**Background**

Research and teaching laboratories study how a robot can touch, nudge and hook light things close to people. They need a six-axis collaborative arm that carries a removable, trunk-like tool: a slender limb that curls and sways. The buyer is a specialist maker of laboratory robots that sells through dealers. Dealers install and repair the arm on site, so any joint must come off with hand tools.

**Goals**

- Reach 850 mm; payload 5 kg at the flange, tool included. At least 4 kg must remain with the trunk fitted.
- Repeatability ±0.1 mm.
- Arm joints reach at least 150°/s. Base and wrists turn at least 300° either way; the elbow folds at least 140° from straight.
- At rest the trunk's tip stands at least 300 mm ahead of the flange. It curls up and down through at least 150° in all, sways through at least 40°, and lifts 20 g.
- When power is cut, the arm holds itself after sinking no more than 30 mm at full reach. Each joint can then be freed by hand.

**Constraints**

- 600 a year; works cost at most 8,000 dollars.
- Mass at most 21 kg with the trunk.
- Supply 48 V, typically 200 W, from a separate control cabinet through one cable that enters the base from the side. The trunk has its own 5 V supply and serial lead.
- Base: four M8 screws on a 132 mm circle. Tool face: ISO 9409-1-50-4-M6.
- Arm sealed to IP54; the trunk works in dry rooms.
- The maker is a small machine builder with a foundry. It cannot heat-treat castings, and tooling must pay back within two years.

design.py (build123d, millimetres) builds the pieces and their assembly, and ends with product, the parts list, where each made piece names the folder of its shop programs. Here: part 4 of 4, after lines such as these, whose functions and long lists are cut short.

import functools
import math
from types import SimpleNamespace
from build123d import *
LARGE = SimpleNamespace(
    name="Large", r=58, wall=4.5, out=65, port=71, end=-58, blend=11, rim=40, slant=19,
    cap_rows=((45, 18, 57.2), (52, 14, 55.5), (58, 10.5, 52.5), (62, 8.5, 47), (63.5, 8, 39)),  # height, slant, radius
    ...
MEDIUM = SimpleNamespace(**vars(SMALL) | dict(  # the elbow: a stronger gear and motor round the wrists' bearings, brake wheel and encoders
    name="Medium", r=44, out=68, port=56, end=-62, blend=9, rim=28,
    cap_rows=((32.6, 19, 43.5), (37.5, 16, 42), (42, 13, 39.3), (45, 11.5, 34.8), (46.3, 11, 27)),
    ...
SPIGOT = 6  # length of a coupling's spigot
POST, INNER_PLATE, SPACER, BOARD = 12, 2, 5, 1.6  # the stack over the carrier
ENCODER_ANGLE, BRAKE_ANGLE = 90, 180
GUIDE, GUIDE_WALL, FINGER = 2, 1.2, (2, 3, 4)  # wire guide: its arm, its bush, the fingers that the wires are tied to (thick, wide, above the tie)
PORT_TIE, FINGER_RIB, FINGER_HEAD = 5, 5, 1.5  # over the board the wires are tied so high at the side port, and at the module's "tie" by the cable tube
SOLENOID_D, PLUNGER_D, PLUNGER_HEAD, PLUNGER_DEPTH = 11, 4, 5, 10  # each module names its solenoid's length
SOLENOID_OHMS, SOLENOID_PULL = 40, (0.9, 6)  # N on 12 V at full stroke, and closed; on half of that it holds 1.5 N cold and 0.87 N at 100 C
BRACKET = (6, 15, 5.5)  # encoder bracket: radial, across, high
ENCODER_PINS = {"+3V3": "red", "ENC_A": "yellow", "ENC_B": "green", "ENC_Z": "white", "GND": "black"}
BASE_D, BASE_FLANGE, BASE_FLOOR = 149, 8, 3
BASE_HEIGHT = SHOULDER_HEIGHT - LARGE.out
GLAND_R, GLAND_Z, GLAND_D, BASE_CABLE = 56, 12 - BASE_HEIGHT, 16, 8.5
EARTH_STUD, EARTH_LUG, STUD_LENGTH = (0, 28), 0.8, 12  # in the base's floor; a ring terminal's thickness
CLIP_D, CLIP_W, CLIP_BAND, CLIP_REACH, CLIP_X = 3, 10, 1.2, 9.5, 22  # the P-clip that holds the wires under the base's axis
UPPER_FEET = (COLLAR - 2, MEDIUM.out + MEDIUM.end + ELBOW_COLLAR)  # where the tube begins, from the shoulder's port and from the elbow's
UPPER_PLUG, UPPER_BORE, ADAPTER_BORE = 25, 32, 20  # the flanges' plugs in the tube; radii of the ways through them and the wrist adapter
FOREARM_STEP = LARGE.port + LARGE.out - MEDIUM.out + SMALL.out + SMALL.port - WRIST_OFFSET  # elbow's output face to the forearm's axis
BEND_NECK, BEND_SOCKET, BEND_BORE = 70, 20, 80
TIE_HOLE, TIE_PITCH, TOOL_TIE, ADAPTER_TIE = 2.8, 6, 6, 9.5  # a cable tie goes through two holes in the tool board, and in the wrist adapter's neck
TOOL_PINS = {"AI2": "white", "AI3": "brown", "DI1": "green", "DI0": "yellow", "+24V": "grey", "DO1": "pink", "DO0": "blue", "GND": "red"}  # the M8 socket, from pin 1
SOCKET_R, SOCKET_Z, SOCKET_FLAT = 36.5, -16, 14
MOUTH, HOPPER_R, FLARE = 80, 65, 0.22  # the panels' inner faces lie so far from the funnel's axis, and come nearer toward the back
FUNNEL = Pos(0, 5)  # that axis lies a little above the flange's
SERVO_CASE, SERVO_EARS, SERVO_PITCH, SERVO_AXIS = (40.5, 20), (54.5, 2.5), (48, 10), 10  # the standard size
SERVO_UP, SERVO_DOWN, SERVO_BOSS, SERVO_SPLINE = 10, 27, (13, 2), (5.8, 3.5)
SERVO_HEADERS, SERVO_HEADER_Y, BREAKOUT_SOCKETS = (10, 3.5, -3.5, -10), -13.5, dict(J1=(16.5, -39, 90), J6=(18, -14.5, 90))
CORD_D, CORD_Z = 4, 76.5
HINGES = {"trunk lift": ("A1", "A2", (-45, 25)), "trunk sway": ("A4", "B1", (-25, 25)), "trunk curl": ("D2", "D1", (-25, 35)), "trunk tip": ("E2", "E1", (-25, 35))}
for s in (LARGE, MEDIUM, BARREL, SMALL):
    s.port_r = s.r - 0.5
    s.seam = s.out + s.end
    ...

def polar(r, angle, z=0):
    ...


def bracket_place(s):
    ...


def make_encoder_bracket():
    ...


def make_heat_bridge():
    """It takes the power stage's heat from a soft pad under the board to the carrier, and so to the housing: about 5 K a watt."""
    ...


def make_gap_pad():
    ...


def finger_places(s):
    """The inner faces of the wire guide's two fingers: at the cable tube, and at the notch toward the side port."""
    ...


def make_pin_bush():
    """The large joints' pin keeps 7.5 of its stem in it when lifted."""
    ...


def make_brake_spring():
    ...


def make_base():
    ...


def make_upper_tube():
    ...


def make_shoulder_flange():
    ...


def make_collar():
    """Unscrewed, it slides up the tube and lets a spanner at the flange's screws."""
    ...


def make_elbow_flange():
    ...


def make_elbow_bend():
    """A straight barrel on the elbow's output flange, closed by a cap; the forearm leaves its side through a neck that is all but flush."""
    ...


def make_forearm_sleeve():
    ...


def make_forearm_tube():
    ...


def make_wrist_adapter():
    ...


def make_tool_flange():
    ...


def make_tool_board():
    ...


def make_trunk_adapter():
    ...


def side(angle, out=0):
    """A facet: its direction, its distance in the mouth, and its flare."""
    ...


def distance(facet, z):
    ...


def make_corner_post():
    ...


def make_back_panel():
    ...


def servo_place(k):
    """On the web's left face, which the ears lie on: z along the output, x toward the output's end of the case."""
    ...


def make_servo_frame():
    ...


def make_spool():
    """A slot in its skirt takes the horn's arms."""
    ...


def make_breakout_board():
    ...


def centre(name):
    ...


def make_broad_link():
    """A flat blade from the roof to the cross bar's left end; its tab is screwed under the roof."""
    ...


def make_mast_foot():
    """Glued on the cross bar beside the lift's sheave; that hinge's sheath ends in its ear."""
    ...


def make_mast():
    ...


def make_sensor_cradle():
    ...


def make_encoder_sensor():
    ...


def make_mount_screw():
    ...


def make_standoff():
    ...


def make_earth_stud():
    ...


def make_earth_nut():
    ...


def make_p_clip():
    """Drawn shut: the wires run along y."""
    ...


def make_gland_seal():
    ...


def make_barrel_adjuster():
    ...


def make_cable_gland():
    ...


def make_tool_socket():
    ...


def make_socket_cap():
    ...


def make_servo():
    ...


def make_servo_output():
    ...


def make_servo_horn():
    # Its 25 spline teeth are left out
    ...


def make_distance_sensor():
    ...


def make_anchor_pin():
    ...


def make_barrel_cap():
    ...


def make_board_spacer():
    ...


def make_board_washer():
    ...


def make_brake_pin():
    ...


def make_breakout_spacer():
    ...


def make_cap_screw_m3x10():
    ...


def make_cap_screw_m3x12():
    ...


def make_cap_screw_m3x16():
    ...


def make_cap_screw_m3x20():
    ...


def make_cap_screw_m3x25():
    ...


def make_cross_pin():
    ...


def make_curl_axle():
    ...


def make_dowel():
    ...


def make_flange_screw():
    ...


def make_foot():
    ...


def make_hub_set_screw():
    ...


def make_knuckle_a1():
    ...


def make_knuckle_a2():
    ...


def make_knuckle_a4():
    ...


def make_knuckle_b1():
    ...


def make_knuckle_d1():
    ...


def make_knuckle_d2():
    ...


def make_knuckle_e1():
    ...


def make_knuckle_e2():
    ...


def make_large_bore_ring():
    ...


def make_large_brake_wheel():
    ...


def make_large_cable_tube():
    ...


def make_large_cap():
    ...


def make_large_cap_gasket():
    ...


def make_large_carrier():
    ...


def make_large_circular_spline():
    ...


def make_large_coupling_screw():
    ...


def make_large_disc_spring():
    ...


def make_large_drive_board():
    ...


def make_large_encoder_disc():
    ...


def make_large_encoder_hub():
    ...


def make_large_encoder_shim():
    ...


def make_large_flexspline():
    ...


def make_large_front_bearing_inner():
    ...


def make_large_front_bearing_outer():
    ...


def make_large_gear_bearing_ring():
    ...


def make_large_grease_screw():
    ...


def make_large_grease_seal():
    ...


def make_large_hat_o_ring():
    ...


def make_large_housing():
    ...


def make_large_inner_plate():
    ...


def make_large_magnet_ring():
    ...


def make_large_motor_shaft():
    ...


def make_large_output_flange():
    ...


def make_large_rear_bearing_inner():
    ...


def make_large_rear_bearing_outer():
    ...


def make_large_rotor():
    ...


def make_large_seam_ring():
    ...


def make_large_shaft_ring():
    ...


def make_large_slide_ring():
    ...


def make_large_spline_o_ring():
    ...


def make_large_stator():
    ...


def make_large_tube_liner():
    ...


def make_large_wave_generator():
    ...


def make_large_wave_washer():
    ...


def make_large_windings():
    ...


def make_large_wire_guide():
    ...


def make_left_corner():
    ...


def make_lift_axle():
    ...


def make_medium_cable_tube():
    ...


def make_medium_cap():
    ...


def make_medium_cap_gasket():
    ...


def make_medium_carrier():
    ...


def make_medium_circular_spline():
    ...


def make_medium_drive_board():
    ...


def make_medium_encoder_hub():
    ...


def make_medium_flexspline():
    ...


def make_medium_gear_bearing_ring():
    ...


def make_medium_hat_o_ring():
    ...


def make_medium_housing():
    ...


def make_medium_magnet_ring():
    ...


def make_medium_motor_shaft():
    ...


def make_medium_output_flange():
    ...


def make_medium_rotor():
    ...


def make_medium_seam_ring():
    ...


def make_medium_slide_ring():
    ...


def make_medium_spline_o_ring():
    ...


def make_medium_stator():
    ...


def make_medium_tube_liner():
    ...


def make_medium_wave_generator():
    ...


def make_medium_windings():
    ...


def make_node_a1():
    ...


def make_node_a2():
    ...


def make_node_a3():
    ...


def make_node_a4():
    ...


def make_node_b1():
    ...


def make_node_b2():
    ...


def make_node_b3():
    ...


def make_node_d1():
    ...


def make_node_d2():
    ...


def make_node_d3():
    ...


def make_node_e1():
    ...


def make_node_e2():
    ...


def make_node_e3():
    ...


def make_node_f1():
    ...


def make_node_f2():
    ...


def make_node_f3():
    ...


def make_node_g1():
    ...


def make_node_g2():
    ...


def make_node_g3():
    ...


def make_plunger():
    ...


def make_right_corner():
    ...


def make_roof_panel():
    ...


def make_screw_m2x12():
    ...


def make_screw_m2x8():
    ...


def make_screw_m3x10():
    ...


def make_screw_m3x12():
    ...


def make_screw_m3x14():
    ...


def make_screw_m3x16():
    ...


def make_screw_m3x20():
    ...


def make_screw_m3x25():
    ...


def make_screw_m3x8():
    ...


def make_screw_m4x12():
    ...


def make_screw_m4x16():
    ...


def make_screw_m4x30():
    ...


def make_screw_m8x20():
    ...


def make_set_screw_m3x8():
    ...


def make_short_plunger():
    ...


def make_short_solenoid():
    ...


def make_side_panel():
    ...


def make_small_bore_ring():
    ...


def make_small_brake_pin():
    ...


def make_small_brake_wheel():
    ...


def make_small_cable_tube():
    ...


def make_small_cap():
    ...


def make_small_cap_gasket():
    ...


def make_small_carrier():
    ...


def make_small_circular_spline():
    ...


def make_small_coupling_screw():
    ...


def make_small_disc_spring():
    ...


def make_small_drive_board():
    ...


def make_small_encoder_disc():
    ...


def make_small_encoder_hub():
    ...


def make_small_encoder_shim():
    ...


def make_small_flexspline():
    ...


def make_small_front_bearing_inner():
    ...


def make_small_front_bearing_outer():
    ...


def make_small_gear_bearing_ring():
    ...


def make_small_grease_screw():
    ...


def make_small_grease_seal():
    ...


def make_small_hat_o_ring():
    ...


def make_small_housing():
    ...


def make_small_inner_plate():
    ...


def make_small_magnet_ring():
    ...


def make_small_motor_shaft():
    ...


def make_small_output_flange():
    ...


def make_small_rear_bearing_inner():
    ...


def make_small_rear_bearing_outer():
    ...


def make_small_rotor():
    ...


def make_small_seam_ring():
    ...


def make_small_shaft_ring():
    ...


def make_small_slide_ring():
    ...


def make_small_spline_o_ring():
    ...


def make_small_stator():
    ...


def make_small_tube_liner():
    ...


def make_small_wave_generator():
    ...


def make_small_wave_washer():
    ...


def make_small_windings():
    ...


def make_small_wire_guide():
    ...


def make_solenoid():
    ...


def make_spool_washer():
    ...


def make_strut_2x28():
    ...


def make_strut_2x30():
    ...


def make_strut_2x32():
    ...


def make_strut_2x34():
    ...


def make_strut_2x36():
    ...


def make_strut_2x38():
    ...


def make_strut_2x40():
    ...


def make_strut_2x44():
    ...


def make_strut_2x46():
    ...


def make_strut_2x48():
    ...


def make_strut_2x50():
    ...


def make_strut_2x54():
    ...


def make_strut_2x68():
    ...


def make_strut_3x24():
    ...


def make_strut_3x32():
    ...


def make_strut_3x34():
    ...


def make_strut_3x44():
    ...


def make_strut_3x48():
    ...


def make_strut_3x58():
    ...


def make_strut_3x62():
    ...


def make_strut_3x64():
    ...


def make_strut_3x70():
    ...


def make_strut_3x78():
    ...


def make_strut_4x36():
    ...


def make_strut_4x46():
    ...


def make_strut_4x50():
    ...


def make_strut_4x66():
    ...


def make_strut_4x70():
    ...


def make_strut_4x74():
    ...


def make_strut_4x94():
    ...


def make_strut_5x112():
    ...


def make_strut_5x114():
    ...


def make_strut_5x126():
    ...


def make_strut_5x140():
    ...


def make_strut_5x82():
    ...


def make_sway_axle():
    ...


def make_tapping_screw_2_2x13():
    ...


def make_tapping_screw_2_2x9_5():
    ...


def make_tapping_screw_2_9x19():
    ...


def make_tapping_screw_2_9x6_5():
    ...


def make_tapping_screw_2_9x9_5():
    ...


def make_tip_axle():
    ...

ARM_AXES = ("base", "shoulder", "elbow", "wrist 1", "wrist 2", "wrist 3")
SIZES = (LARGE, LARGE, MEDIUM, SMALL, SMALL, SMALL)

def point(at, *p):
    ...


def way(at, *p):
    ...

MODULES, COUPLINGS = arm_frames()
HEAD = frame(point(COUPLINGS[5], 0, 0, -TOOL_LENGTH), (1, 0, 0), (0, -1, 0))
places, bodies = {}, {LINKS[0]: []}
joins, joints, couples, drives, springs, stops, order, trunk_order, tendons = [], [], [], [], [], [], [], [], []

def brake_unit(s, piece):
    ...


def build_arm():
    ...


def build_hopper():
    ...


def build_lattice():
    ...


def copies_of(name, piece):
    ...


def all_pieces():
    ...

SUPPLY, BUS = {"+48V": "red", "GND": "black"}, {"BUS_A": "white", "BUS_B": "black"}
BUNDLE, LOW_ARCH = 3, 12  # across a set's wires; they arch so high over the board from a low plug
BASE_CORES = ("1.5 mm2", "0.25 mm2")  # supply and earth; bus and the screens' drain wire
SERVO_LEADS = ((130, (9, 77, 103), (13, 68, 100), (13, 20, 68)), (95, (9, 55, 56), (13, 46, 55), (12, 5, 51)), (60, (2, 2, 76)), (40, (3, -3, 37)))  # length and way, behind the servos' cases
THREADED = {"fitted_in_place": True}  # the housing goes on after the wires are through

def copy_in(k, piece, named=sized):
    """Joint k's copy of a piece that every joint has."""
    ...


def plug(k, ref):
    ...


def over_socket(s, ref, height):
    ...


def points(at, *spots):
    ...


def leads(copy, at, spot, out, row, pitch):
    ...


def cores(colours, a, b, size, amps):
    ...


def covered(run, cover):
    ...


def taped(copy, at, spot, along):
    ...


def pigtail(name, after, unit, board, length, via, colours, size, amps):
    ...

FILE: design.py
def joint_leads(k):
    """Motor, solenoid and encoder come with their leads, which rise through the notches to the board."""
    s, at, name, board, big = SIZES[k], MODULES[k], ARM_AXES[k].capitalize(), copy_in(k, "drive board"), SIZES[k] is LARGE

    def arch(r, angle, ref, height):
        foot, top = polar(r, angle, s.board_z + BOARD + height - 6), over_socket(s, ref, height + 6)
        return points(at, foot, (foot + top) / 2)

    size, amps, pitch = s.motor_wire
    motor = leads(copy_in(k, "windings"), at, polar(s.lead_r, s.motor_lead, s.stack_z + s.stack + s.coil), (0, 0, 1), polar(1, s.motor_lead + 90), pitch)
    coil = leads(copy_in(k, "solenoid", brake_unit), at, polar(s.pin_r, BRAKE_ANGLE, s.plate_z + s.solenoid - 2) + polar(SOLENOID_D / 2, 45), polar(1, 45, 0.6), polar(1, 135), 1.2)
    fork = leads(f"Encoder sensor-{k + 1}", at * bracket_place(s), (1, 0, BRACKET[2] + 5.5), (0, 0, 1), (0, 1, 0), 1)
    sets = [pigtail(f"{name} motor", board, motor, plug(k, "J5") | THREADED, s.free["motor"], arch(s.lead_r + 2, s.motor_lead, "J5", s.arch),
                    {"U": "yellow", "V": "blue", "W": "brown"}, f"{size} PTFE", amps),
            pigtail(f"{name} brake", board, coil, plug(k, "J6"), s.free["brake"], [], {"+12V": "red", "BRAKE": "blue"}, "AWG28 PTFE", 6 / SOLENOID_OHMS),
            pigtail(f"{name} encoder", board, fork, plug(k, "J7"), s.free["encoder"], arch(s.bracket_r + 2, ENCODER_ANGLE, "J7", min(13, s.arch)), ENCODER_PINS, "AWG28 PTFE", 0.02)]
    if big:
        probe = leads(copy_in(k, "windings"), at, polar(s.lead_r + 2.2, s.motor_lead - 3, s.stack_z + s.stack + s.coil), (0, 0, 1), polar(1, s.motor_lead + 90), 1)
        sets.append(pigtail(f"{name} thermistor", board, probe, plug(k, "J11") | THREADED, s.free["thermistor"], arch(s.lead_r + 6, s.motor_lead - 3, "J11", 11),
                            {"T_MOTOR": "white", "GND": "black"}, "AWG28 PTFE", 0.001))
    return sets


def board_side(k, tag, power):
    """One end of a wire set, tied to the wire guide by the cable tube or by the side port: its ends, hold, runs and the pins of its four nets."""
    s, at, middle = SIZES[k], MODULES[k], power != "J2"
    bus, ground = "J3" if middle else "J4", s is LARGE and {"J1": "J8", "J2": "J9"}.get(power)
    tie = Vector(finger_places(s)[0] - BUNDLE / 2 if middle else finger_places(s)[1] + FINGER[0] + BUNDLE / 2 + 0.2, 0, s.board_z + BOARD + (s.tie if middle else PORT_TIE))
    hold = {"tie": copy_in(k, "wire guide"), "at": point(at, tie), "along": way(at, 0, 0, 1)}
    if s is MEDIUM and not middle:  # the elbow's board lies too deep for a hand, so there they are taped to the housing, under its rim
        tie = Vector(s.r - s.wall - 2.2, 0, s.rim + 8)
        hold = taped(copy_in(k, "housing"), at, tie, (0, 0, 1))
    lug = {"by": "flag 4.8", "out": way(at, *((0, -1, 0) if middle else (1, 0, 0)))}
    two_way = (s.name, power) in (("Small", "J10"), ("Medium", "J2"))
    sockets = [(power, 20 if middle else 13, lug), (ground, 20 if middle else 13, lug), (bus, s.arch, THREADED)] if ground else [(power, LOW_ARCH if middle else max(s.arch, LOW_ARCH), THREADED), (bus, LOW_ARCH, THREADED)]
    ends, runs = {}, []
    for ref, height, words in sockets:
        top = over_socket(s, ref, height)
        ends[f"{ref} {tag}"] = plug(k, ref) | words
        runs.append([f"{ref} {tag}", s.free[ref], point(at, (top.X + tie.X) / 2, top.Y / 2, max(top.Z, tie.Z + 4)), f"fork {tag}"])
    # A lug's barrel, for 0.5 to 1.5 mm2, is crimped on both wires of a pole; in a four-way plug each wire has its own contact
    poles = [(power, 1, 1), (ground, 1, 1)] if ground else [(power, 1), (power, 2)] if two_way else [(power, 3, 4), (power, 1, 2)]
    pins = [[f"{ref} {tag}.{pin}" for pin in numbers] for ref, *numbers in [*poles, (bus, 1), (bus, 2)]]
    return ends, {f"fork {tag}": hold}, runs, pins


def down_tube(k):
    return points(MODULES[k], *[(0, 0, z) for z in (0, SIZES[k].seat, SIZES[k].shaft_end, -SIZES[k].out - SPIGOT)])


def to_port(k):
    s = SIZES[k]
    return points(MODULES[k], *(((49, 0, 26), (51, 0, 16), (57, 0, 4)) if s is LARGE else ((30.5, 0, 16), (34, 0, 4))))


def base_side():
    """The cable's cores end in the base, in four insulated butt crimps and two rings; fine wires go on from the crimps, through the clip and up the axis."""
    at, floor = COUPLINGS[0], BASE_FLOOR - BASE_HEIGHT
    along = way(at, 1, 0, 0)
    ends = {"control box": {"by": "open", "at": point(at, -220, 0, BASE_CABLE / 2 + 0.2 - BASE_HEIGHT), "out": along}, "strip": {"by": "strip", "at": point(at, -42, 0, GLAND_Z), "along": along},
            "crimps": {"by": "splice", "at": point(at, 0, -22, floor + 3.5), "along": along, "row": way(at, 0, 1, 0), "pitch": 4.5}}
    for end, z, out in (("earth", floor, (-0.6, -1, 0)), ("screens", floor + EARTH_LUG, (-1, -0.1, 0))):
        ends[end] = {"on": "Earth stud-1", "by": "ring M4", "at": point(at, *EARTH_STUD, z), "out": way(at, *out), "row": way(at, 0, 0, 1), "after": "Earth stud-1"}
    holds = {"gland": {"by": "Cable gland-1", "at": point(at, -GLAND_R - 7, 0, GLAND_Z), "along": along},
             "fork a": {"by": "P-clip-1", "at": point(at, CLIP_X, 0, floor + CLIP_BAND + CLIP_D / 2), "along": way(at, -1, 0, 0), "after": "P-clip-1"}}
    runs = [["control box", 158, "gland", 21, "strip"], ["strip", 45, "earth"], ["strip", 45, "screens"], ["strip", 51, "crimps"],
            ["crimps", 65, *points(at, (24, -21, floor + 3), (36, -10, floor + 3)), "fork a"]]
    return ends, holds, runs, [[f"crimps.{pin}"] * 2 for pin in range(1, 5)]


def tool_side():
    at = places["Tool board"][0]
    ends = {f"{ref} b": {"board": "Tool board-1", "ref": ref, "after": "Tool board-1"} for ref in ("J1", "J2")}
    tie = {"tie": "Tool board-1", "at": point(at, TOOL_TIE, 0, BOARD + 1.2), "along": way(at, 1, 0, 0), "after": "Tool board-1"}
    runs = [[end, 31, *points(at, (16, side * 7.5, 12), (17, side * 2, 6)), "fork b"] for end, side in zip(ends, (1, -1))]
    return ends, {"fork b": tie}, runs, [[f"{end}.{pin}"] for end in ends for pin in (1, 2)]


def wire_set(name, after, a, b, count, size, amps, run, **holds):
    """So many wires of one size share each pole of the supply."""
    kinds = cores(SUPPLY, "a", "b", f"{size} PTFE flex", amps / count) + cores(BUS, "a", "b", "AWG26 PTFE flex", 0.05)
    if a[3][0][0].startswith("J10"):
        kinds[0][0] = "+48V_FUSED>+48V"
    return {"name": name, "after": after, "ends": a[0] | b[0], "holds": a[1] | b[1] | holds, "runs": [*a[2], run, *b[2]],
            "wires": [[net, starts[n], ends[n], kind, load] for (net, _, _, kind, load), starts, ends in zip(kinds, a[3], b[3]) for n in range(1 if net in BUS else count)]}


def jacketed(harness, kind, d, start, strip):
    """The wires that leave the jacket's end are the cores of a cable."""
    stripped = [wire for wire in harness["wires"] if wire[1].startswith(strip)]
    listed = [[net, str(pin), str(pin), wire.split()[-1] + f" {BASE_CORES[1]}" * (BASE_CORES[1] in wire), load] for pin, (net, _, _, wire, load) in enumerate(stripped, 1)]
    return harness | {"cables": [{"kind": kind, "d": d, "from": start, "to": strip, "cores": listed}]}


def arm_wiring():
    """Red and black for 48 V, black and white for the bus, from board to board; between two ties the loose wires twist in the cable tubes' liners."""
    # A full turn on the 124 that lie along a large joint's axis is 2900 degrees a metre, and AWG22 bears 2990; on the elbow's 116 it is 3100, and AWG24 bears 3440;
    # on a wrist's 91.6 it is 3930, and AWG26 bears 3950
    def trunk(length, via):
        return ["fork a", length, *via, "fork b"]

    bend = points(COUPLINGS[2], (0, 0, -20), (-15, 0, -42), (-BEND_NECK, 0, -FOREARM_STEP), (-200, 0, -FOREARM_STEP))
    socket = leads("Tool socket-1", COUPLINGS[5], (7 - SOCKET_R, 0, SOCKET_Z), (1, 0, 0), (0, -1, 0), 0.8)
    base = wire_set("Base cable", "@base", base_side(), board_side(0, "b", "J1"), 2, "AWG22", 10, trunk(155, down_tube(0)[::-1]))
    base["wires"] += [[net, f"strip.{pin}", f"crimps.{pin}", f"{BASE_CORES[net in BUS]} flex {colour}", 0.05 if net in BUS else 10] for pin, (net, colour) in enumerate((SUPPLY | BUS).items(), 1)]
    base["wires"] += [["PE", "strip.5", "earth.1", f"{BASE_CORES[0]} flex green-yellow", 0], ["PE", "strip.6", "screens.1", f"{BASE_CORES[1]} flex grey", 0]]
    flanges = {end: taped(f"{piece}-1", places[piece][0], (0, side * (UPPER_BORE - 2), foot + UPPER_PLUG / 2), (0, 0, 1)) | {"after": f"{piece}-1"}
               for end, piece, foot, side in zip(("low", "high"), ("Shoulder flange", "Elbow flange"), UPPER_FEET, (-1, 1))}
    neck = places["Wrist adapter"][0]
    adapter = {"tie": "Wrist adapter-1", "at": point(neck, 0, ADAPTER_BORE - 2, ADAPTER_TIE), "along": way(neck, 0, 0, 1), "after": "Wrist adapter-1"}
    return [jacketed(base, "3x1.5 + 2x0.25 screened robot cable, the bus pair in a screen of its own, with a drain wire", BASE_CABLE, "control box", "strip"),
            wire_set("Shoulder set", "@shoulder", board_side(0, "a", "J2"), board_side(1, "b", "J1"), 2, "AWG22", 10, trunk(178, to_port(0) + down_tube(1)[::-1])),
            wire_set("Upper arm set", "@elbow", board_side(1, "a", "J2"), board_side(2, "b", "J2"), 1, "AWG18", 7,
                     covered(trunk(85, [*to_port(1)[:2], "low", 265, "high", 95, *to_port(2)[1::-1]]), "braid"), **flanges),
            wire_set("Forearm set", "@wrist 1", board_side(2, "a", "J10"), board_side(3, "b", "J2"), 2, "AWG24", 3.5, trunk(495, [*down_tube(2), *bend, "adapter", 62, to_port(3)[0]]), adapter=adapter),
            wire_set("Wrist 1 set", "@wrist 2", board_side(3, "a", "J1"), board_side(4, "b", "J2"), 2, "AWG26", 2.5, trunk(136, down_tube(3) + to_port(4)[::-1])),
            wire_set("Wrist 2 set", "@wrist 3", board_side(4, "a", "J1"), board_side(5, "b", "J2"), 2, "AWG26", 1.5, trunk(136, down_tube(4) + to_port(5)[::-1])),
            wire_set("Wrist 3 set", "@tool flange", board_side(5, "a", "J10"), tool_side(), 1, "AWG26", 0.4, trunk(111, down_tube(5))),
            pigtail("Tool socket", "Tool board-1", socket, {"board": "Tool board-1", "ref": "J3"} | THREADED, 18, [], TOOL_PINS, "AWG28 PTFE", 0.6)]

def trunk_wiring():
    board, up = "Breakout board-1", way(HEAD, 0, 1, 0)
    sets = []
    for k, (name, header, (length, *lane)) in enumerate(zip(HINGES, SERVO_HEADERS, SERVO_LEADS)):
        lead = leads(f"Servo-{k + 1}", HEAD * servo_place(k), (SERVO_AXIS, 0, 4 - SERVO_DOWN), (1, 0, 0), (0, 1, 0), 1.2)
        socket = {"board": board, "ref": f"J{k + 2}", "keyed": "numbered sleeves; brown to pin 1"}
        sets.append(pigtail(f"{name.capitalize()} servo", board, lead, socket, length, points(HEAD, *lane, (header, SERVO_HEADER_Y + 3, 47)),
                            {"GND": "brown", "+5V": "red", f"SERVO{k + 1}": "orange"}, "AWG26", 0.6))
    sensor = leads("Distance sensor-1", places["Distance sensor"][0], (-11, 5, 4), (0, 1, 0), (1, 0, 0), 1.2)
    sets.append({"name": "Distance sensor", "ends": {"unit": sensor, "board": {"board": board, "ref": "J6"} | THREADED},
                 "holds": {"roof": taped("Roof panel-1", HEAD, (16, FUNNEL.position.Y + distance(side(90), MOUTH - 5) - 1.6, MOUTH - 5), (0, FLARE, 1)) | {"after": "Roof panel-1"}},
                 "runs": [covered(["unit", 175, *points(HEAD, (-14, 99, 125), (0, 90, 96), (14, 72, 88)), "roof"], "grey sleeve"), ["roof", 120, *points(HEAD, (17, 58, 48), (18, 45, 38), (19, -5, 39)), "board"]],
                 "wires": cores({"RANGE": "yellow", "GND": "black", "+5V": "red"}, "unit", "board", "AWG26", 0.03)})
    cord = {"name": "Trunk cord",
            "ends": {"supply": {"by": "open", "body": "tool", "at": point(HEAD, 47, -331, 74), "out": way(HEAD, -0.2, 1, 0)},
                     "strip": {"by": "strip", "body": "tool", "at": point(HEAD, 0, -87, CORD_Z), "along": up}, "board": {"board": board, "ref": "J1"} | THREADED},
            "holds": {"foot": {"tie": "Foot-1", "at": point(HEAD, 0, -101, CORD_Z), "along": up}},
            "runs": [["supply", 238, *points(HEAD, (28, -281, 74), (19, -241, 74), (19, -204, 74), (16, -156, 74), (0, -117, CORD_Z)), "foot", 14, "strip"], ["strip", 84, point(HEAD, 12, -45, 58), "board"]],
            "wires": cores({"+5V": "red", "GND": "black"}, "strip", "board", "AWG22", 2.5) + [["TX", "strip.3", "board.3", "AWG22 white", 0.01], ["RX", "strip.4", "board.4", "AWG22 green", 0.01]]}
    return [*sets, jacketed(cord, "4x0.34 flexible cable", CORD_D, "supply", "strip")]


def harnesses():
    return [harness for k in range(6) for harness in joint_leads(k)] + arm_wiring() + trunk_wiring()


if __name__ == "__main__":
    build_arm()
    build_hopper()
    build_lattice()
    assembly = Compound(children=[
        *copies_of("Base", make_base()),  # Base
        *copies_of("Gland seal", make_gland_seal()),  # Gland seal
        *copies_of("Cable gland", make_cable_gland()),  # Cable gland
        *copies_of("Earth stud", make_earth_stud()),  # Earth stud
        *copies_of("P-clip", make_p_clip()),  # P-clip
        *copies_of("Earth nut", make_earth_nut()),  # Earth nut
        *copies_of("Screw M8x20", make_screw_m8x20()),  # Screw M8x20
        *copies_of("Large housing", make_large_housing()),  # Large housing
        *copies_of("Large motor shaft", make_large_motor_shaft()),  # Large motor shaft
        *copies_of("Large carrier", make_large_carrier()),  # Large carrier
        *copies_of("Large stator", make_large_stator()),  # Large stator
        *copies_of("Large rotor", make_large_rotor()),  # Large rotor
        *copies_of("Large front bearing inner", make_large_front_bearing_inner()),  # Large front bearing inner
        *copies_of("Large front bearing outer", make_large_front_bearing_outer()),  # Large front bearing outer
        *copies_of("Large rear bearing inner", make_large_rear_bearing_inner()),  # Large rear bearing inner
        *copies_of("Large rear bearing outer", make_large_rear_bearing_outer()),  # Large rear bearing outer
        *copies_of("Large wave generator", make_large_wave_generator()),  # Large wave generator
        *copies_of("Large flexspline", make_large_flexspline()),  # Large flexspline
        *copies_of("Large circular spline", make_large_circular_spline()),  # Large circular spline
        *copies_of("Large output flange", make_large_output_flange()),  # Large output flange
        *copies_of("Large cable tube", make_large_cable_tube()),  # Large cable tube
        *copies_of("Large encoder hub", make_large_encoder_hub()),  # Large encoder hub
        *copies_of("Large brake wheel", make_large_brake_wheel()),  # Large brake wheel
        *copies_of("Large disc spring", make_large_disc_spring()),  # Large disc spring
        *copies_of("Plunger", make_plunger()),  # Plunger
        *copies_of("Brake spring", make_brake_spring()),  # Brake spring
        *copies_of("Solenoid", make_solenoid()),  # Solenoid
        *copies_of("Brake pin", make_brake_pin()),  # Brake pin
        *copies_of("Cross pin", make_cross_pin()),  # Cross pin
        *copies_of("Pin bush", make_pin_bush()),  # Pin bush
        *copies_of("Heat bridge", make_heat_bridge()),  # Heat bridge
        *copies_of("Screw M3x20", make_screw_m3x20()),  # Screw M3x20
        *copies_of("Gap pad", make_gap_pad()),  # Gap pad
        *copies_of("Large grease seal", make_large_grease_seal()),  # Large grease seal
        *copies_of("Large tube liner", make_large_tube_liner()),  # Large tube liner
        *copies_of("Large encoder shim", make_large_encoder_shim()),  # Large encoder shim
        *copies_of("Large encoder disc", make_large_encoder_disc()),  # Large encoder disc
        *copies_of("Large inner plate", make_large_inner_plate()),  # Large inner plate
        *copies_of("Large windings", make_large_windings()),  # Large windings
        *copies_of("Large bore ring", make_large_bore_ring()),  # Large bore ring
        *copies_of("Large shaft ring", make_large_shaft_ring()),  # Large shaft ring
        *copies_of("Large wave washer", make_large_wave_washer()),  # Large wave washer
        *copies_of("Screw M4x12", make_screw_m4x12()),  # Screw M4x12
        *copies_of("Large hat O-ring", make_large_hat_o_ring()),  # Large hat O-ring
        *copies_of("Large gear bearing ring", make_large_gear_bearing_ring()),  # Large gear bearing ring
        *copies_of("Screw M4x30", make_screw_m4x30()),  # Screw M4x30
        *copies_of("Screw M3x12", make_screw_m3x12()),  # Screw M3x12
        *copies_of("Large spline O-ring", make_large_spline_o_ring()),  # Large spline O-ring
        *copies_of("Screw M4x16", make_screw_m4x16()),  # Screw M4x16
        *copies_of("Large magnet ring", make_large_magnet_ring()),  # Large magnet ring
        *copies_of("Hub set screw", make_hub_set_screw()),  # Hub set screw
        *copies_of("Encoder bracket", make_encoder_bracket()),  # Encoder bracket
        *copies_of("Encoder sensor", make_encoder_sensor()),  # Encoder sensor
        *copies_of("Screw M2x12", make_screw_m2x12()),  # Screw M2x12
        *copies_of("Standoff", make_standoff()),  # Standoff
        *copies_of("Board spacer", make_board_spacer()),  # Board spacer
        *copies_of("Large drive board", make_large_drive_board()),  # Large drive board
        *copies_of("Large wire guide", make_large_wire_guide()),  # Large wire guide
        *copies_of("Screw M3x16", make_screw_m3x16()),  # Screw M3x16
        *copies_of("Screw M3x14", make_screw_m3x14()),  # Screw M3x14
        *copies_of("Large coupling screw", make_large_coupling_screw()),  # Large coupling screw
        *copies_of("Large grease screw", make_large_grease_screw()),  # Large grease screw
        *copies_of("Large slide ring", make_large_slide_ring()),  # Large slide ring
        *copies_of("Large seam ring", make_large_seam_ring()),  # Large seam ring
        *copies_of("Upper tube", make_upper_tube()),  # Upper tube
        *copies_of("Collar", make_collar()),  # Collar
        *copies_of("Set screw M3x8", make_set_screw_m3x8()),  # Set screw M3x8
        *copies_of("Shoulder flange", make_shoulder_flange()),  # Shoulder flange
        *copies_of("Elbow flange", make_elbow_flange()),  # Elbow flange
        *copies_of("Medium housing", make_medium_housing()),  # Medium housing
        *copies_of("Medium motor shaft", make_medium_motor_shaft()),  # Medium motor shaft
        *copies_of("Medium carrier", make_medium_carrier()),  # Medium carrier
        *copies_of("Medium stator", make_medium_stator()),  # Medium stator
        *copies_of("Medium rotor", make_medium_rotor()),  # Medium rotor
        *copies_of("Small front bearing inner", make_small_front_bearing_inner()),  # Small front bearing inner
        *copies_of("Small front bearing outer", make_small_front_bearing_outer()),  # Small front bearing outer
        *copies_of("Small rear bearing inner", make_small_rear_bearing_inner()),  # Small rear bearing inner
        *copies_of("Small rear bearing outer", make_small_rear_bearing_outer()),  # Small rear bearing outer
        *copies_of("Medium wave generator", make_medium_wave_generator()),  # Medium wave generator
        *copies_of("Medium flexspline", make_medium_flexspline()),  # Medium flexspline
        *copies_of("Medium circular spline", make_medium_circular_spline()),  # Medium circular spline
        *copies_of("Medium output flange", make_medium_output_flange()),  # Medium output flange
        *copies_of("Medium cable tube", make_medium_cable_tube()),  # Medium cable tube
        *copies_of("Medium encoder hub", make_medium_encoder_hub()),  # Medium encoder hub
        *copies_of("Small brake wheel", make_small_brake_wheel()),  # Small brake wheel
        *copies_of("Small disc spring", make_small_disc_spring()),  # Small disc spring
        *copies_of("Small brake pin", make_small_brake_pin()),  # Small brake pin
        *copies_of("Small grease seal", make_small_grease_seal()),  # Small grease seal
        *copies_of("Medium tube liner", make_medium_tube_liner()),  # Medium tube liner
        *copies_of("Small encoder shim", make_small_encoder_shim()),  # Small encoder shim
        *copies_of("Small encoder disc", make_small_encoder_disc()),  # Small encoder disc
        *copies_of("Small inner plate", make_small_inner_plate()),  # Small inner plate
        *copies_of("Medium windings", make_medium_windings()),  # Medium windings
        *copies_of("Small bore ring", make_small_bore_ring()),  # Small bore ring
        *copies_of("Small shaft ring", make_small_shaft_ring()),  # Small shaft ring
        *copies_of("Small wave washer", make_small_wave_washer()),  # Small wave washer
        *copies_of("Screw M3x10", make_screw_m3x10()),  # Screw M3x10
        *copies_of("Medium hat O-ring", make_medium_hat_o_ring()),  # Medium hat O-ring
        *copies_of("Medium gear bearing ring", make_medium_gear_bearing_ring()),  # Medium gear bearing ring
        *copies_of("Screw M3x25", make_screw_m3x25()),  # Screw M3x25
        *copies_of("Screw M2x8", make_screw_m2x8()),  # Screw M2x8
        *copies_of("Medium spline O-ring", make_medium_spline_o_ring()),  # Medium spline O-ring
        *copies_of("Medium magnet ring", make_medium_magnet_ring()),  # Medium magnet ring
        *copies_of("Medium drive board", make_medium_drive_board()),  # Medium drive board
        *copies_of("Small wire guide", make_small_wire_guide()),  # Small wire guide
        *copies_of("Small coupling screw", make_small_coupling_screw()),  # Small coupling screw
        *copies_of("Small grease screw", make_small_grease_screw()),  # Small grease screw
        *copies_of("Medium seam ring", make_medium_seam_ring()),  # Medium seam ring
        *copies_of("Elbow bend", make_elbow_bend()),  # Elbow bend
        *copies_of("Forearm sleeve", make_forearm_sleeve()),  # Forearm sleeve
        *copies_of("Forearm tube", make_forearm_tube()),  # Forearm tube
        *copies_of("Wrist adapter", make_wrist_adapter()),  # Wrist adapter
        *copies_of("Medium slide ring", make_medium_slide_ring()),  # Medium slide ring
        *copies_of("Small housing", make_small_housing()),  # Small housing
        *copies_of("Small motor shaft", make_small_motor_shaft()),  # Small motor shaft
        *copies_of("Small carrier", make_small_carrier()),  # Small carrier
        *copies_of("Small stator", make_small_stator()),  # Small stator
        *copies_of("Small rotor", make_small_rotor()),  # Small rotor
        *copies_of("Small wave generator", make_small_wave_generator()),  # Small wave generator
        *copies_of("Small flexspline", make_small_flexspline()),  # Small flexspline
        *copies_of("Small circular spline", make_small_circular_spline()),  # Small circular spline
        *copies_of("Small output flange", make_small_output_flange()),  # Small output flange
        *copies_of("Small cable tube", make_small_cable_tube()),  # Small cable tube
        *copies_of("Small encoder hub", make_small_encoder_hub()),  # Small encoder hub
        *copies_of("Short plunger", make_short_plunger()),  # Short plunger
        *copies_of("Short solenoid", make_short_solenoid()),  # Short solenoid
        *copies_of("Small tube liner", make_small_tube_liner()),  # Small tube liner
        *copies_of("Small windings", make_small_windings()),  # Small windings
        *copies_of("Small hat O-ring", make_small_hat_o_ring()),  # Small hat O-ring
        *copies_of("Small gear bearing ring", make_small_gear_bearing_ring()),  # Small gear bearing ring
        *copies_of("Small spline O-ring", make_small_spline_o_ring()),  # Small spline O-ring
        *copies_of("Small magnet ring", make_small_magnet_ring()),  # Small magnet ring
        *copies_of("Small drive board", make_small_drive_board()),  # Small drive board
        *copies_of("Small slide ring", make_small_slide_ring()),  # Small slide ring
        *copies_of("Small seam ring", make_small_seam_ring()),  # Small seam ring
        *copies_of("Tool flange", make_tool_flange()),  # Tool flange
        *copies_of("Tool socket", make_tool_socket()),  # Tool socket
        *copies_of("Socket cap", make_socket_cap()),  # Socket cap
        *copies_of("Board washer", make_board_washer()),  # Board washer
        *copies_of("Tool board", make_tool_board()),  # Tool board
        *copies_of("Screw M3x8", make_screw_m3x8()),  # Screw M3x8
        *copies_of("Large cap gasket", make_large_cap_gasket()),  # Large cap gasket
        *copies_of("Large cap", make_large_cap()),  # Large cap
        *copies_of("Cap screw M3x12", make_cap_screw_m3x12()),  # Cap screw M3x12
        *copies_of("Cap screw M3x25", make_cap_screw_m3x25()),  # Cap screw M3x25
        *copies_of("Medium cap gasket", make_medium_cap_gasket()),  # Medium cap gasket
        *copies_of("Medium cap", make_medium_cap()),  # Medium cap
        *copies_of("Cap screw M3x20", make_cap_screw_m3x20()),  # Cap screw M3x20
        *copies_of("Small cap gasket", make_small_cap_gasket()),  # Small cap gasket
        *copies_of("Small cap", make_small_cap()),  # Small cap
        *copies_of("Cap screw M3x16", make_cap_screw_m3x16()),  # Cap screw M3x16
        *copies_of("Barrel cap", make_barrel_cap()),  # Barrel cap
        *copies_of("Cap screw M3x10", make_cap_screw_m3x10()),  # Cap screw M3x10
        *copies_of("Back panel", make_back_panel()),  # Back panel
        *copies_of("Servo frame", make_servo_frame()),  # Servo frame
        *copies_of("Tapping screw 2.9x6.5", make_tapping_screw_2_9x6_5()),  # Tapping screw 2.9x6.5
        *copies_of("Servo", make_servo()),  # Servo
        *copies_of("Servo output", make_servo_output()),  # Servo output
        *copies_of("Spool", make_spool()),  # Spool
        *copies_of("Servo horn", make_servo_horn()),  # Servo horn
        *copies_of("Tapping screw 2.9x9.5", make_tapping_screw_2_9x9_5()),  # Tapping screw 2.9x9.5
        *copies_of("Anchor pin", make_anchor_pin()),  # Anchor pin
        *copies_of("Spool washer", make_spool_washer()),  # Spool washer
        *copies_of("Barrel adjuster", make_barrel_adjuster()),  # Barrel adjuster
        *copies_of("Breakout spacer", make_breakout_spacer()),  # Breakout spacer
        *copies_of("Breakout board", make_breakout_board()),  # Breakout board
        *copies_of("Tapping screw 2.9x19", make_tapping_screw_2_9x19()),  # Tapping screw 2.9x19
        *copies_of("Corner post", make_corner_post()),  # Corner post
        *copies_of("Tapping screw 2.2x13", make_tapping_screw_2_2x13()),  # Tapping screw 2.2x13
        *copies_of("Roof panel", make_roof_panel()),  # Roof panel
        *copies_of("Side panel", make_side_panel()),  # Side panel
        *copies_of("Right corner", make_right_corner()),  # Right corner
        *copies_of("Left corner", make_left_corner()),  # Left corner
        *copies_of("Foot", make_foot()),  # Foot
        *copies_of("Trunk adapter", make_trunk_adapter()),  # Trunk adapter
        *copies_of("Dowel", make_dowel()),  # Dowel
        *copies_of("Flange screw", make_flange_screw()),  # Flange screw
        *copies_of("Mount screw", make_mount_screw()),  # Mount screw
        *copies_of("Broad link", make_broad_link()),  # Broad link
        *copies_of("Tapping screw 2.2x9.5", make_tapping_screw_2_2x9_5()),  # Tapping screw 2.2x9.5
        *copies_of("Node A3", make_node_a3()),  # Node A3
        *copies_of("Strut 5x82", make_strut_5x82()),  # Strut 5x82
        *copies_of("Node A1", make_node_a1()),  # Node A1
        *copies_of("Strut 5x126", make_strut_5x126()),  # Strut 5x126
        *copies_of("Strut 5x112", make_strut_5x112()),  # Strut 5x112
        *copies_of("Node A2", make_node_a2()),  # Node A2
        *copies_of("Strut 5x140", make_strut_5x140()),  # Strut 5x140
        *copies_of("Strut 5x114", make_strut_5x114()),  # Strut 5x114
        *copies_of("Knuckle A1", make_knuckle_a1()),  # Knuckle A1
        *copies_of("Knuckle A2", make_knuckle_a2()),  # Knuckle A2
        *copies_of("Lift axle", make_lift_axle()),  # Lift axle
        *copies_of("Mast foot", make_mast_foot()),  # Mast foot
        *copies_of("Node B2", make_node_b2()),  # Node B2
        *copies_of("Strut 4x36", make_strut_4x36()),  # Strut 4x36
        *copies_of("Strut 4x66", make_strut_4x66()),  # Strut 4x66
        *copies_of("Node A4", make_node_a4()),  # Node A4
        *copies_of("Strut 4x50", make_strut_4x50()),  # Strut 4x50
        *copies_of("Strut 4x46", make_strut_4x46()),  # Strut 4x46
        *copies_of("Node B1", make_node_b1()),  # Node B1
        *copies_of("Strut 4x94", make_strut_4x94()),  # Strut 4x94
        *copies_of("Strut 4x74", make_strut_4x74()),  # Strut 4x74
        *copies_of("Strut 4x70", make_strut_4x70()),  # Strut 4x70
        *copies_of("Knuckle A4", make_knuckle_a4()),  # Knuckle A4
        *copies_of("Knuckle B1", make_knuckle_b1()),  # Knuckle B1
        *copies_of("Sway axle", make_sway_axle()),  # Sway axle
        *copies_of("Node B3", make_node_b3()),  # Node B3
        *copies_of("Strut 3x32", make_strut_3x32()),  # Strut 3x32
        *copies_of("Strut 3x62", make_strut_3x62()),  # Strut 3x62
        *copies_of("Node D1", make_node_d1()),  # Node D1
        *copies_of("Strut 3x70", make_strut_3x70()),  # Strut 3x70
        *copies_of("Strut 3x44", make_strut_3x44()),  # Strut 3x44
        *copies_of("Strut 3x58", make_strut_3x58()),  # Strut 3x58
        *copies_of("Node D3", make_node_d3()),  # Node D3
        *copies_of("Strut 3x24", make_strut_3x24()),  # Strut 3x24
        *copies_of("Strut 3x48", make_strut_3x48()),  # Strut 3x48
        *copies_of("Node D2", make_node_d2()),  # Node D2
        *copies_of("Strut 3x64", make_strut_3x64()),  # Strut 3x64
        *copies_of("Strut 3x78", make_strut_3x78()),  # Strut 3x78
        *copies_of("Strut 3x34", make_strut_3x34()),  # Strut 3x34
        *copies_of("Knuckle D2", make_knuckle_d2()),  # Knuckle D2
        *copies_of("Knuckle D1", make_knuckle_d1()),  # Knuckle D1
        *copies_of("Curl axle", make_curl_axle()),  # Curl axle
        *copies_of("Node E3", make_node_e3()),  # Node E3
        *copies_of("Strut 2x28", make_strut_2x28()),  # Strut 2x28
        *copies_of("Strut 2x36", make_strut_2x36()),  # Strut 2x36
        *copies_of("Node E1", make_node_e1()),  # Node E1
        *copies_of("Strut 2x34", make_strut_2x34()),  # Strut 2x34
        *copies_of("Strut 2x46", make_strut_2x46()),  # Strut 2x46
        *copies_of("Node E2", make_node_e2()),  # Node E2
        *copies_of("Strut 2x38", make_strut_2x38()),  # Strut 2x38
        *copies_of("Strut 2x48", make_strut_2x48()),  # Strut 2x48
        *copies_of("Knuckle E2", make_knuckle_e2()),  # Knuckle E2
        *copies_of("Knuckle E1", make_knuckle_e1()),  # Knuckle E1
        *copies_of("Tip axle", make_tip_axle()),  # Tip axle
        *copies_of("Node F1", make_node_f1()),  # Node F1
        *copies_of("Node F2", make_node_f2()),  # Node F2
        *copies_of("Strut 2x40", make_strut_2x40()),  # Strut 2x40
        *copies_of("Strut 2x54", make_strut_2x54()),  # Strut 2x54
        *copies_of("Node F3", make_node_f3()),  # Node F3
        *copies_of("Strut 2x32", make_strut_2x32()),  # Strut 2x32
        *copies_of("Strut 2x50", make_strut_2x50()),  # Strut 2x50
        *copies_of("Node G2", make_node_g2()),  # Node G2
        *copies_of("Strut 2x68", make_strut_2x68()),  # Strut 2x68
        *copies_of("Node G1", make_node_g1()),  # Node G1
        *copies_of("Strut 2x44", make_strut_2x44()),  # Strut 2x44
        *copies_of("Node G3", make_node_g3()),  # Node G3
        *copies_of("Strut 2x30", make_strut_2x30()),  # Strut 2x30
        *copies_of("Mast", make_mast()),  # Mast
        *copies_of("Sensor cradle", make_sensor_cradle()),  # Sensor cradle
        *copies_of("Distance sensor", make_distance_sensor()),  # Distance sensor
    ])
    product = {
        "name": "Collaborative arm with lattice trunk",
        "yearly": 600,
        "pieces": all_pieces(),
        "bodies": bodies,
        "joins": joins,
        "joints": joints,
        "couples": couples,
        "drives": drives,
        "springs": springs,
        "stops": stops,
        "tools": [{"on": "Tool flange-1", "at": point(HEAD), "payload_kg": 4.5},  # with hopper and trunk, the flange's rated 5 kg
                  {"on": "Node G3-1", "at": point(HEAD, centre("G3")), "payload_kg": 0.02}],
        # Supply rails
        #   48 V, 10 A (25 A peak), from the control box and its T10A fuse, through the base cable, on two AWG22 a pole through base and shoulder, and on AWG18 to the elbow.
        #     The cable's earth core and screens end on the base's stud.
        #     A T5A fuse on the elbow's board guards the wrists' pairs of AWG24 and AWG26, and a T1A fuse on wrist 3's board the tool's single AWG26; both at J10.
        #     The pendant's stop button brakes the motors and then cuts the rail, and the brake pins drop.
        #     Whenever the rail fails, each drive board shorts its motor's windings until the joint stands still.
        #   12 V, 0.45 A, from each drive board's converter: gate drivers, brake solenoid (pulled for 0.2 s, then held at half the current).
        #     From it 5 V, 0.16 A, by a second converter: output encoder. From that 3.3 V, 0.1 A, by a regulator: controller, bus, motor encoder.
        #   24 V, 0.6 A, from the tool board in the flange to the tool socket; from it 3.3 V for that board.
        #   5 V, 3 A, from a supply outside, behind the same stop circuit, through the hanging cord: servos, Nano, lamp, distance sensor.
        # Each joint: motor on the bridge at J5, solenoid on its switch at J6, motor encoder at J7, each by its own leads; the output encoder's chip is under the board.
        #   The large joints read a thermistor in the bridge, and one in the windings at J11; they lower the current from 80 and 110 C.
        # Trunk: servos at J2 to J5 of the breakout board, distance sensor at J6, each by its own lead.
        "harnesses": harnesses(),
        "cables": tendons,
        "order": order,
        "show": [{"move": {"base": 35, "shoulder": 12, "elbow": 8, "wrist 1": 15, "trunk lift": -20, "trunk curl": 15, "trunk tip": 15}, "seconds": 1.5},
                 {"move": {"trunk lift": 15, "trunk curl": -20, "trunk tip": -20}, "seconds": 0.8},
                 {"move": {"base": -40, "shoulder": -20, "elbow": -15, "wrist 1": -20, "wrist 2": 35, "wrist 3": 40, "trunk sway": 15}, "seconds": 1.8},
                 {"move": {"trunk lift": -45, "trunk curl": 30, "trunk tip": 30, "trunk sway": -15}, "seconds": 0.9},
                 {"move": dict.fromkeys([*ARM_AXES, *HINGES], 0), "seconds": 1.5}],
        "stands": False,
        "mounted": ["Base-1", *[f"Screw M8x20-{k}" for k in range(1, 5)]],
        "spec": {"grams": 18900,
                 "volts": 48, "watts": 200, "mates": [["Tool flange-1", "PCD 50"], ["Base-1", "PCD 132"]]},
    }
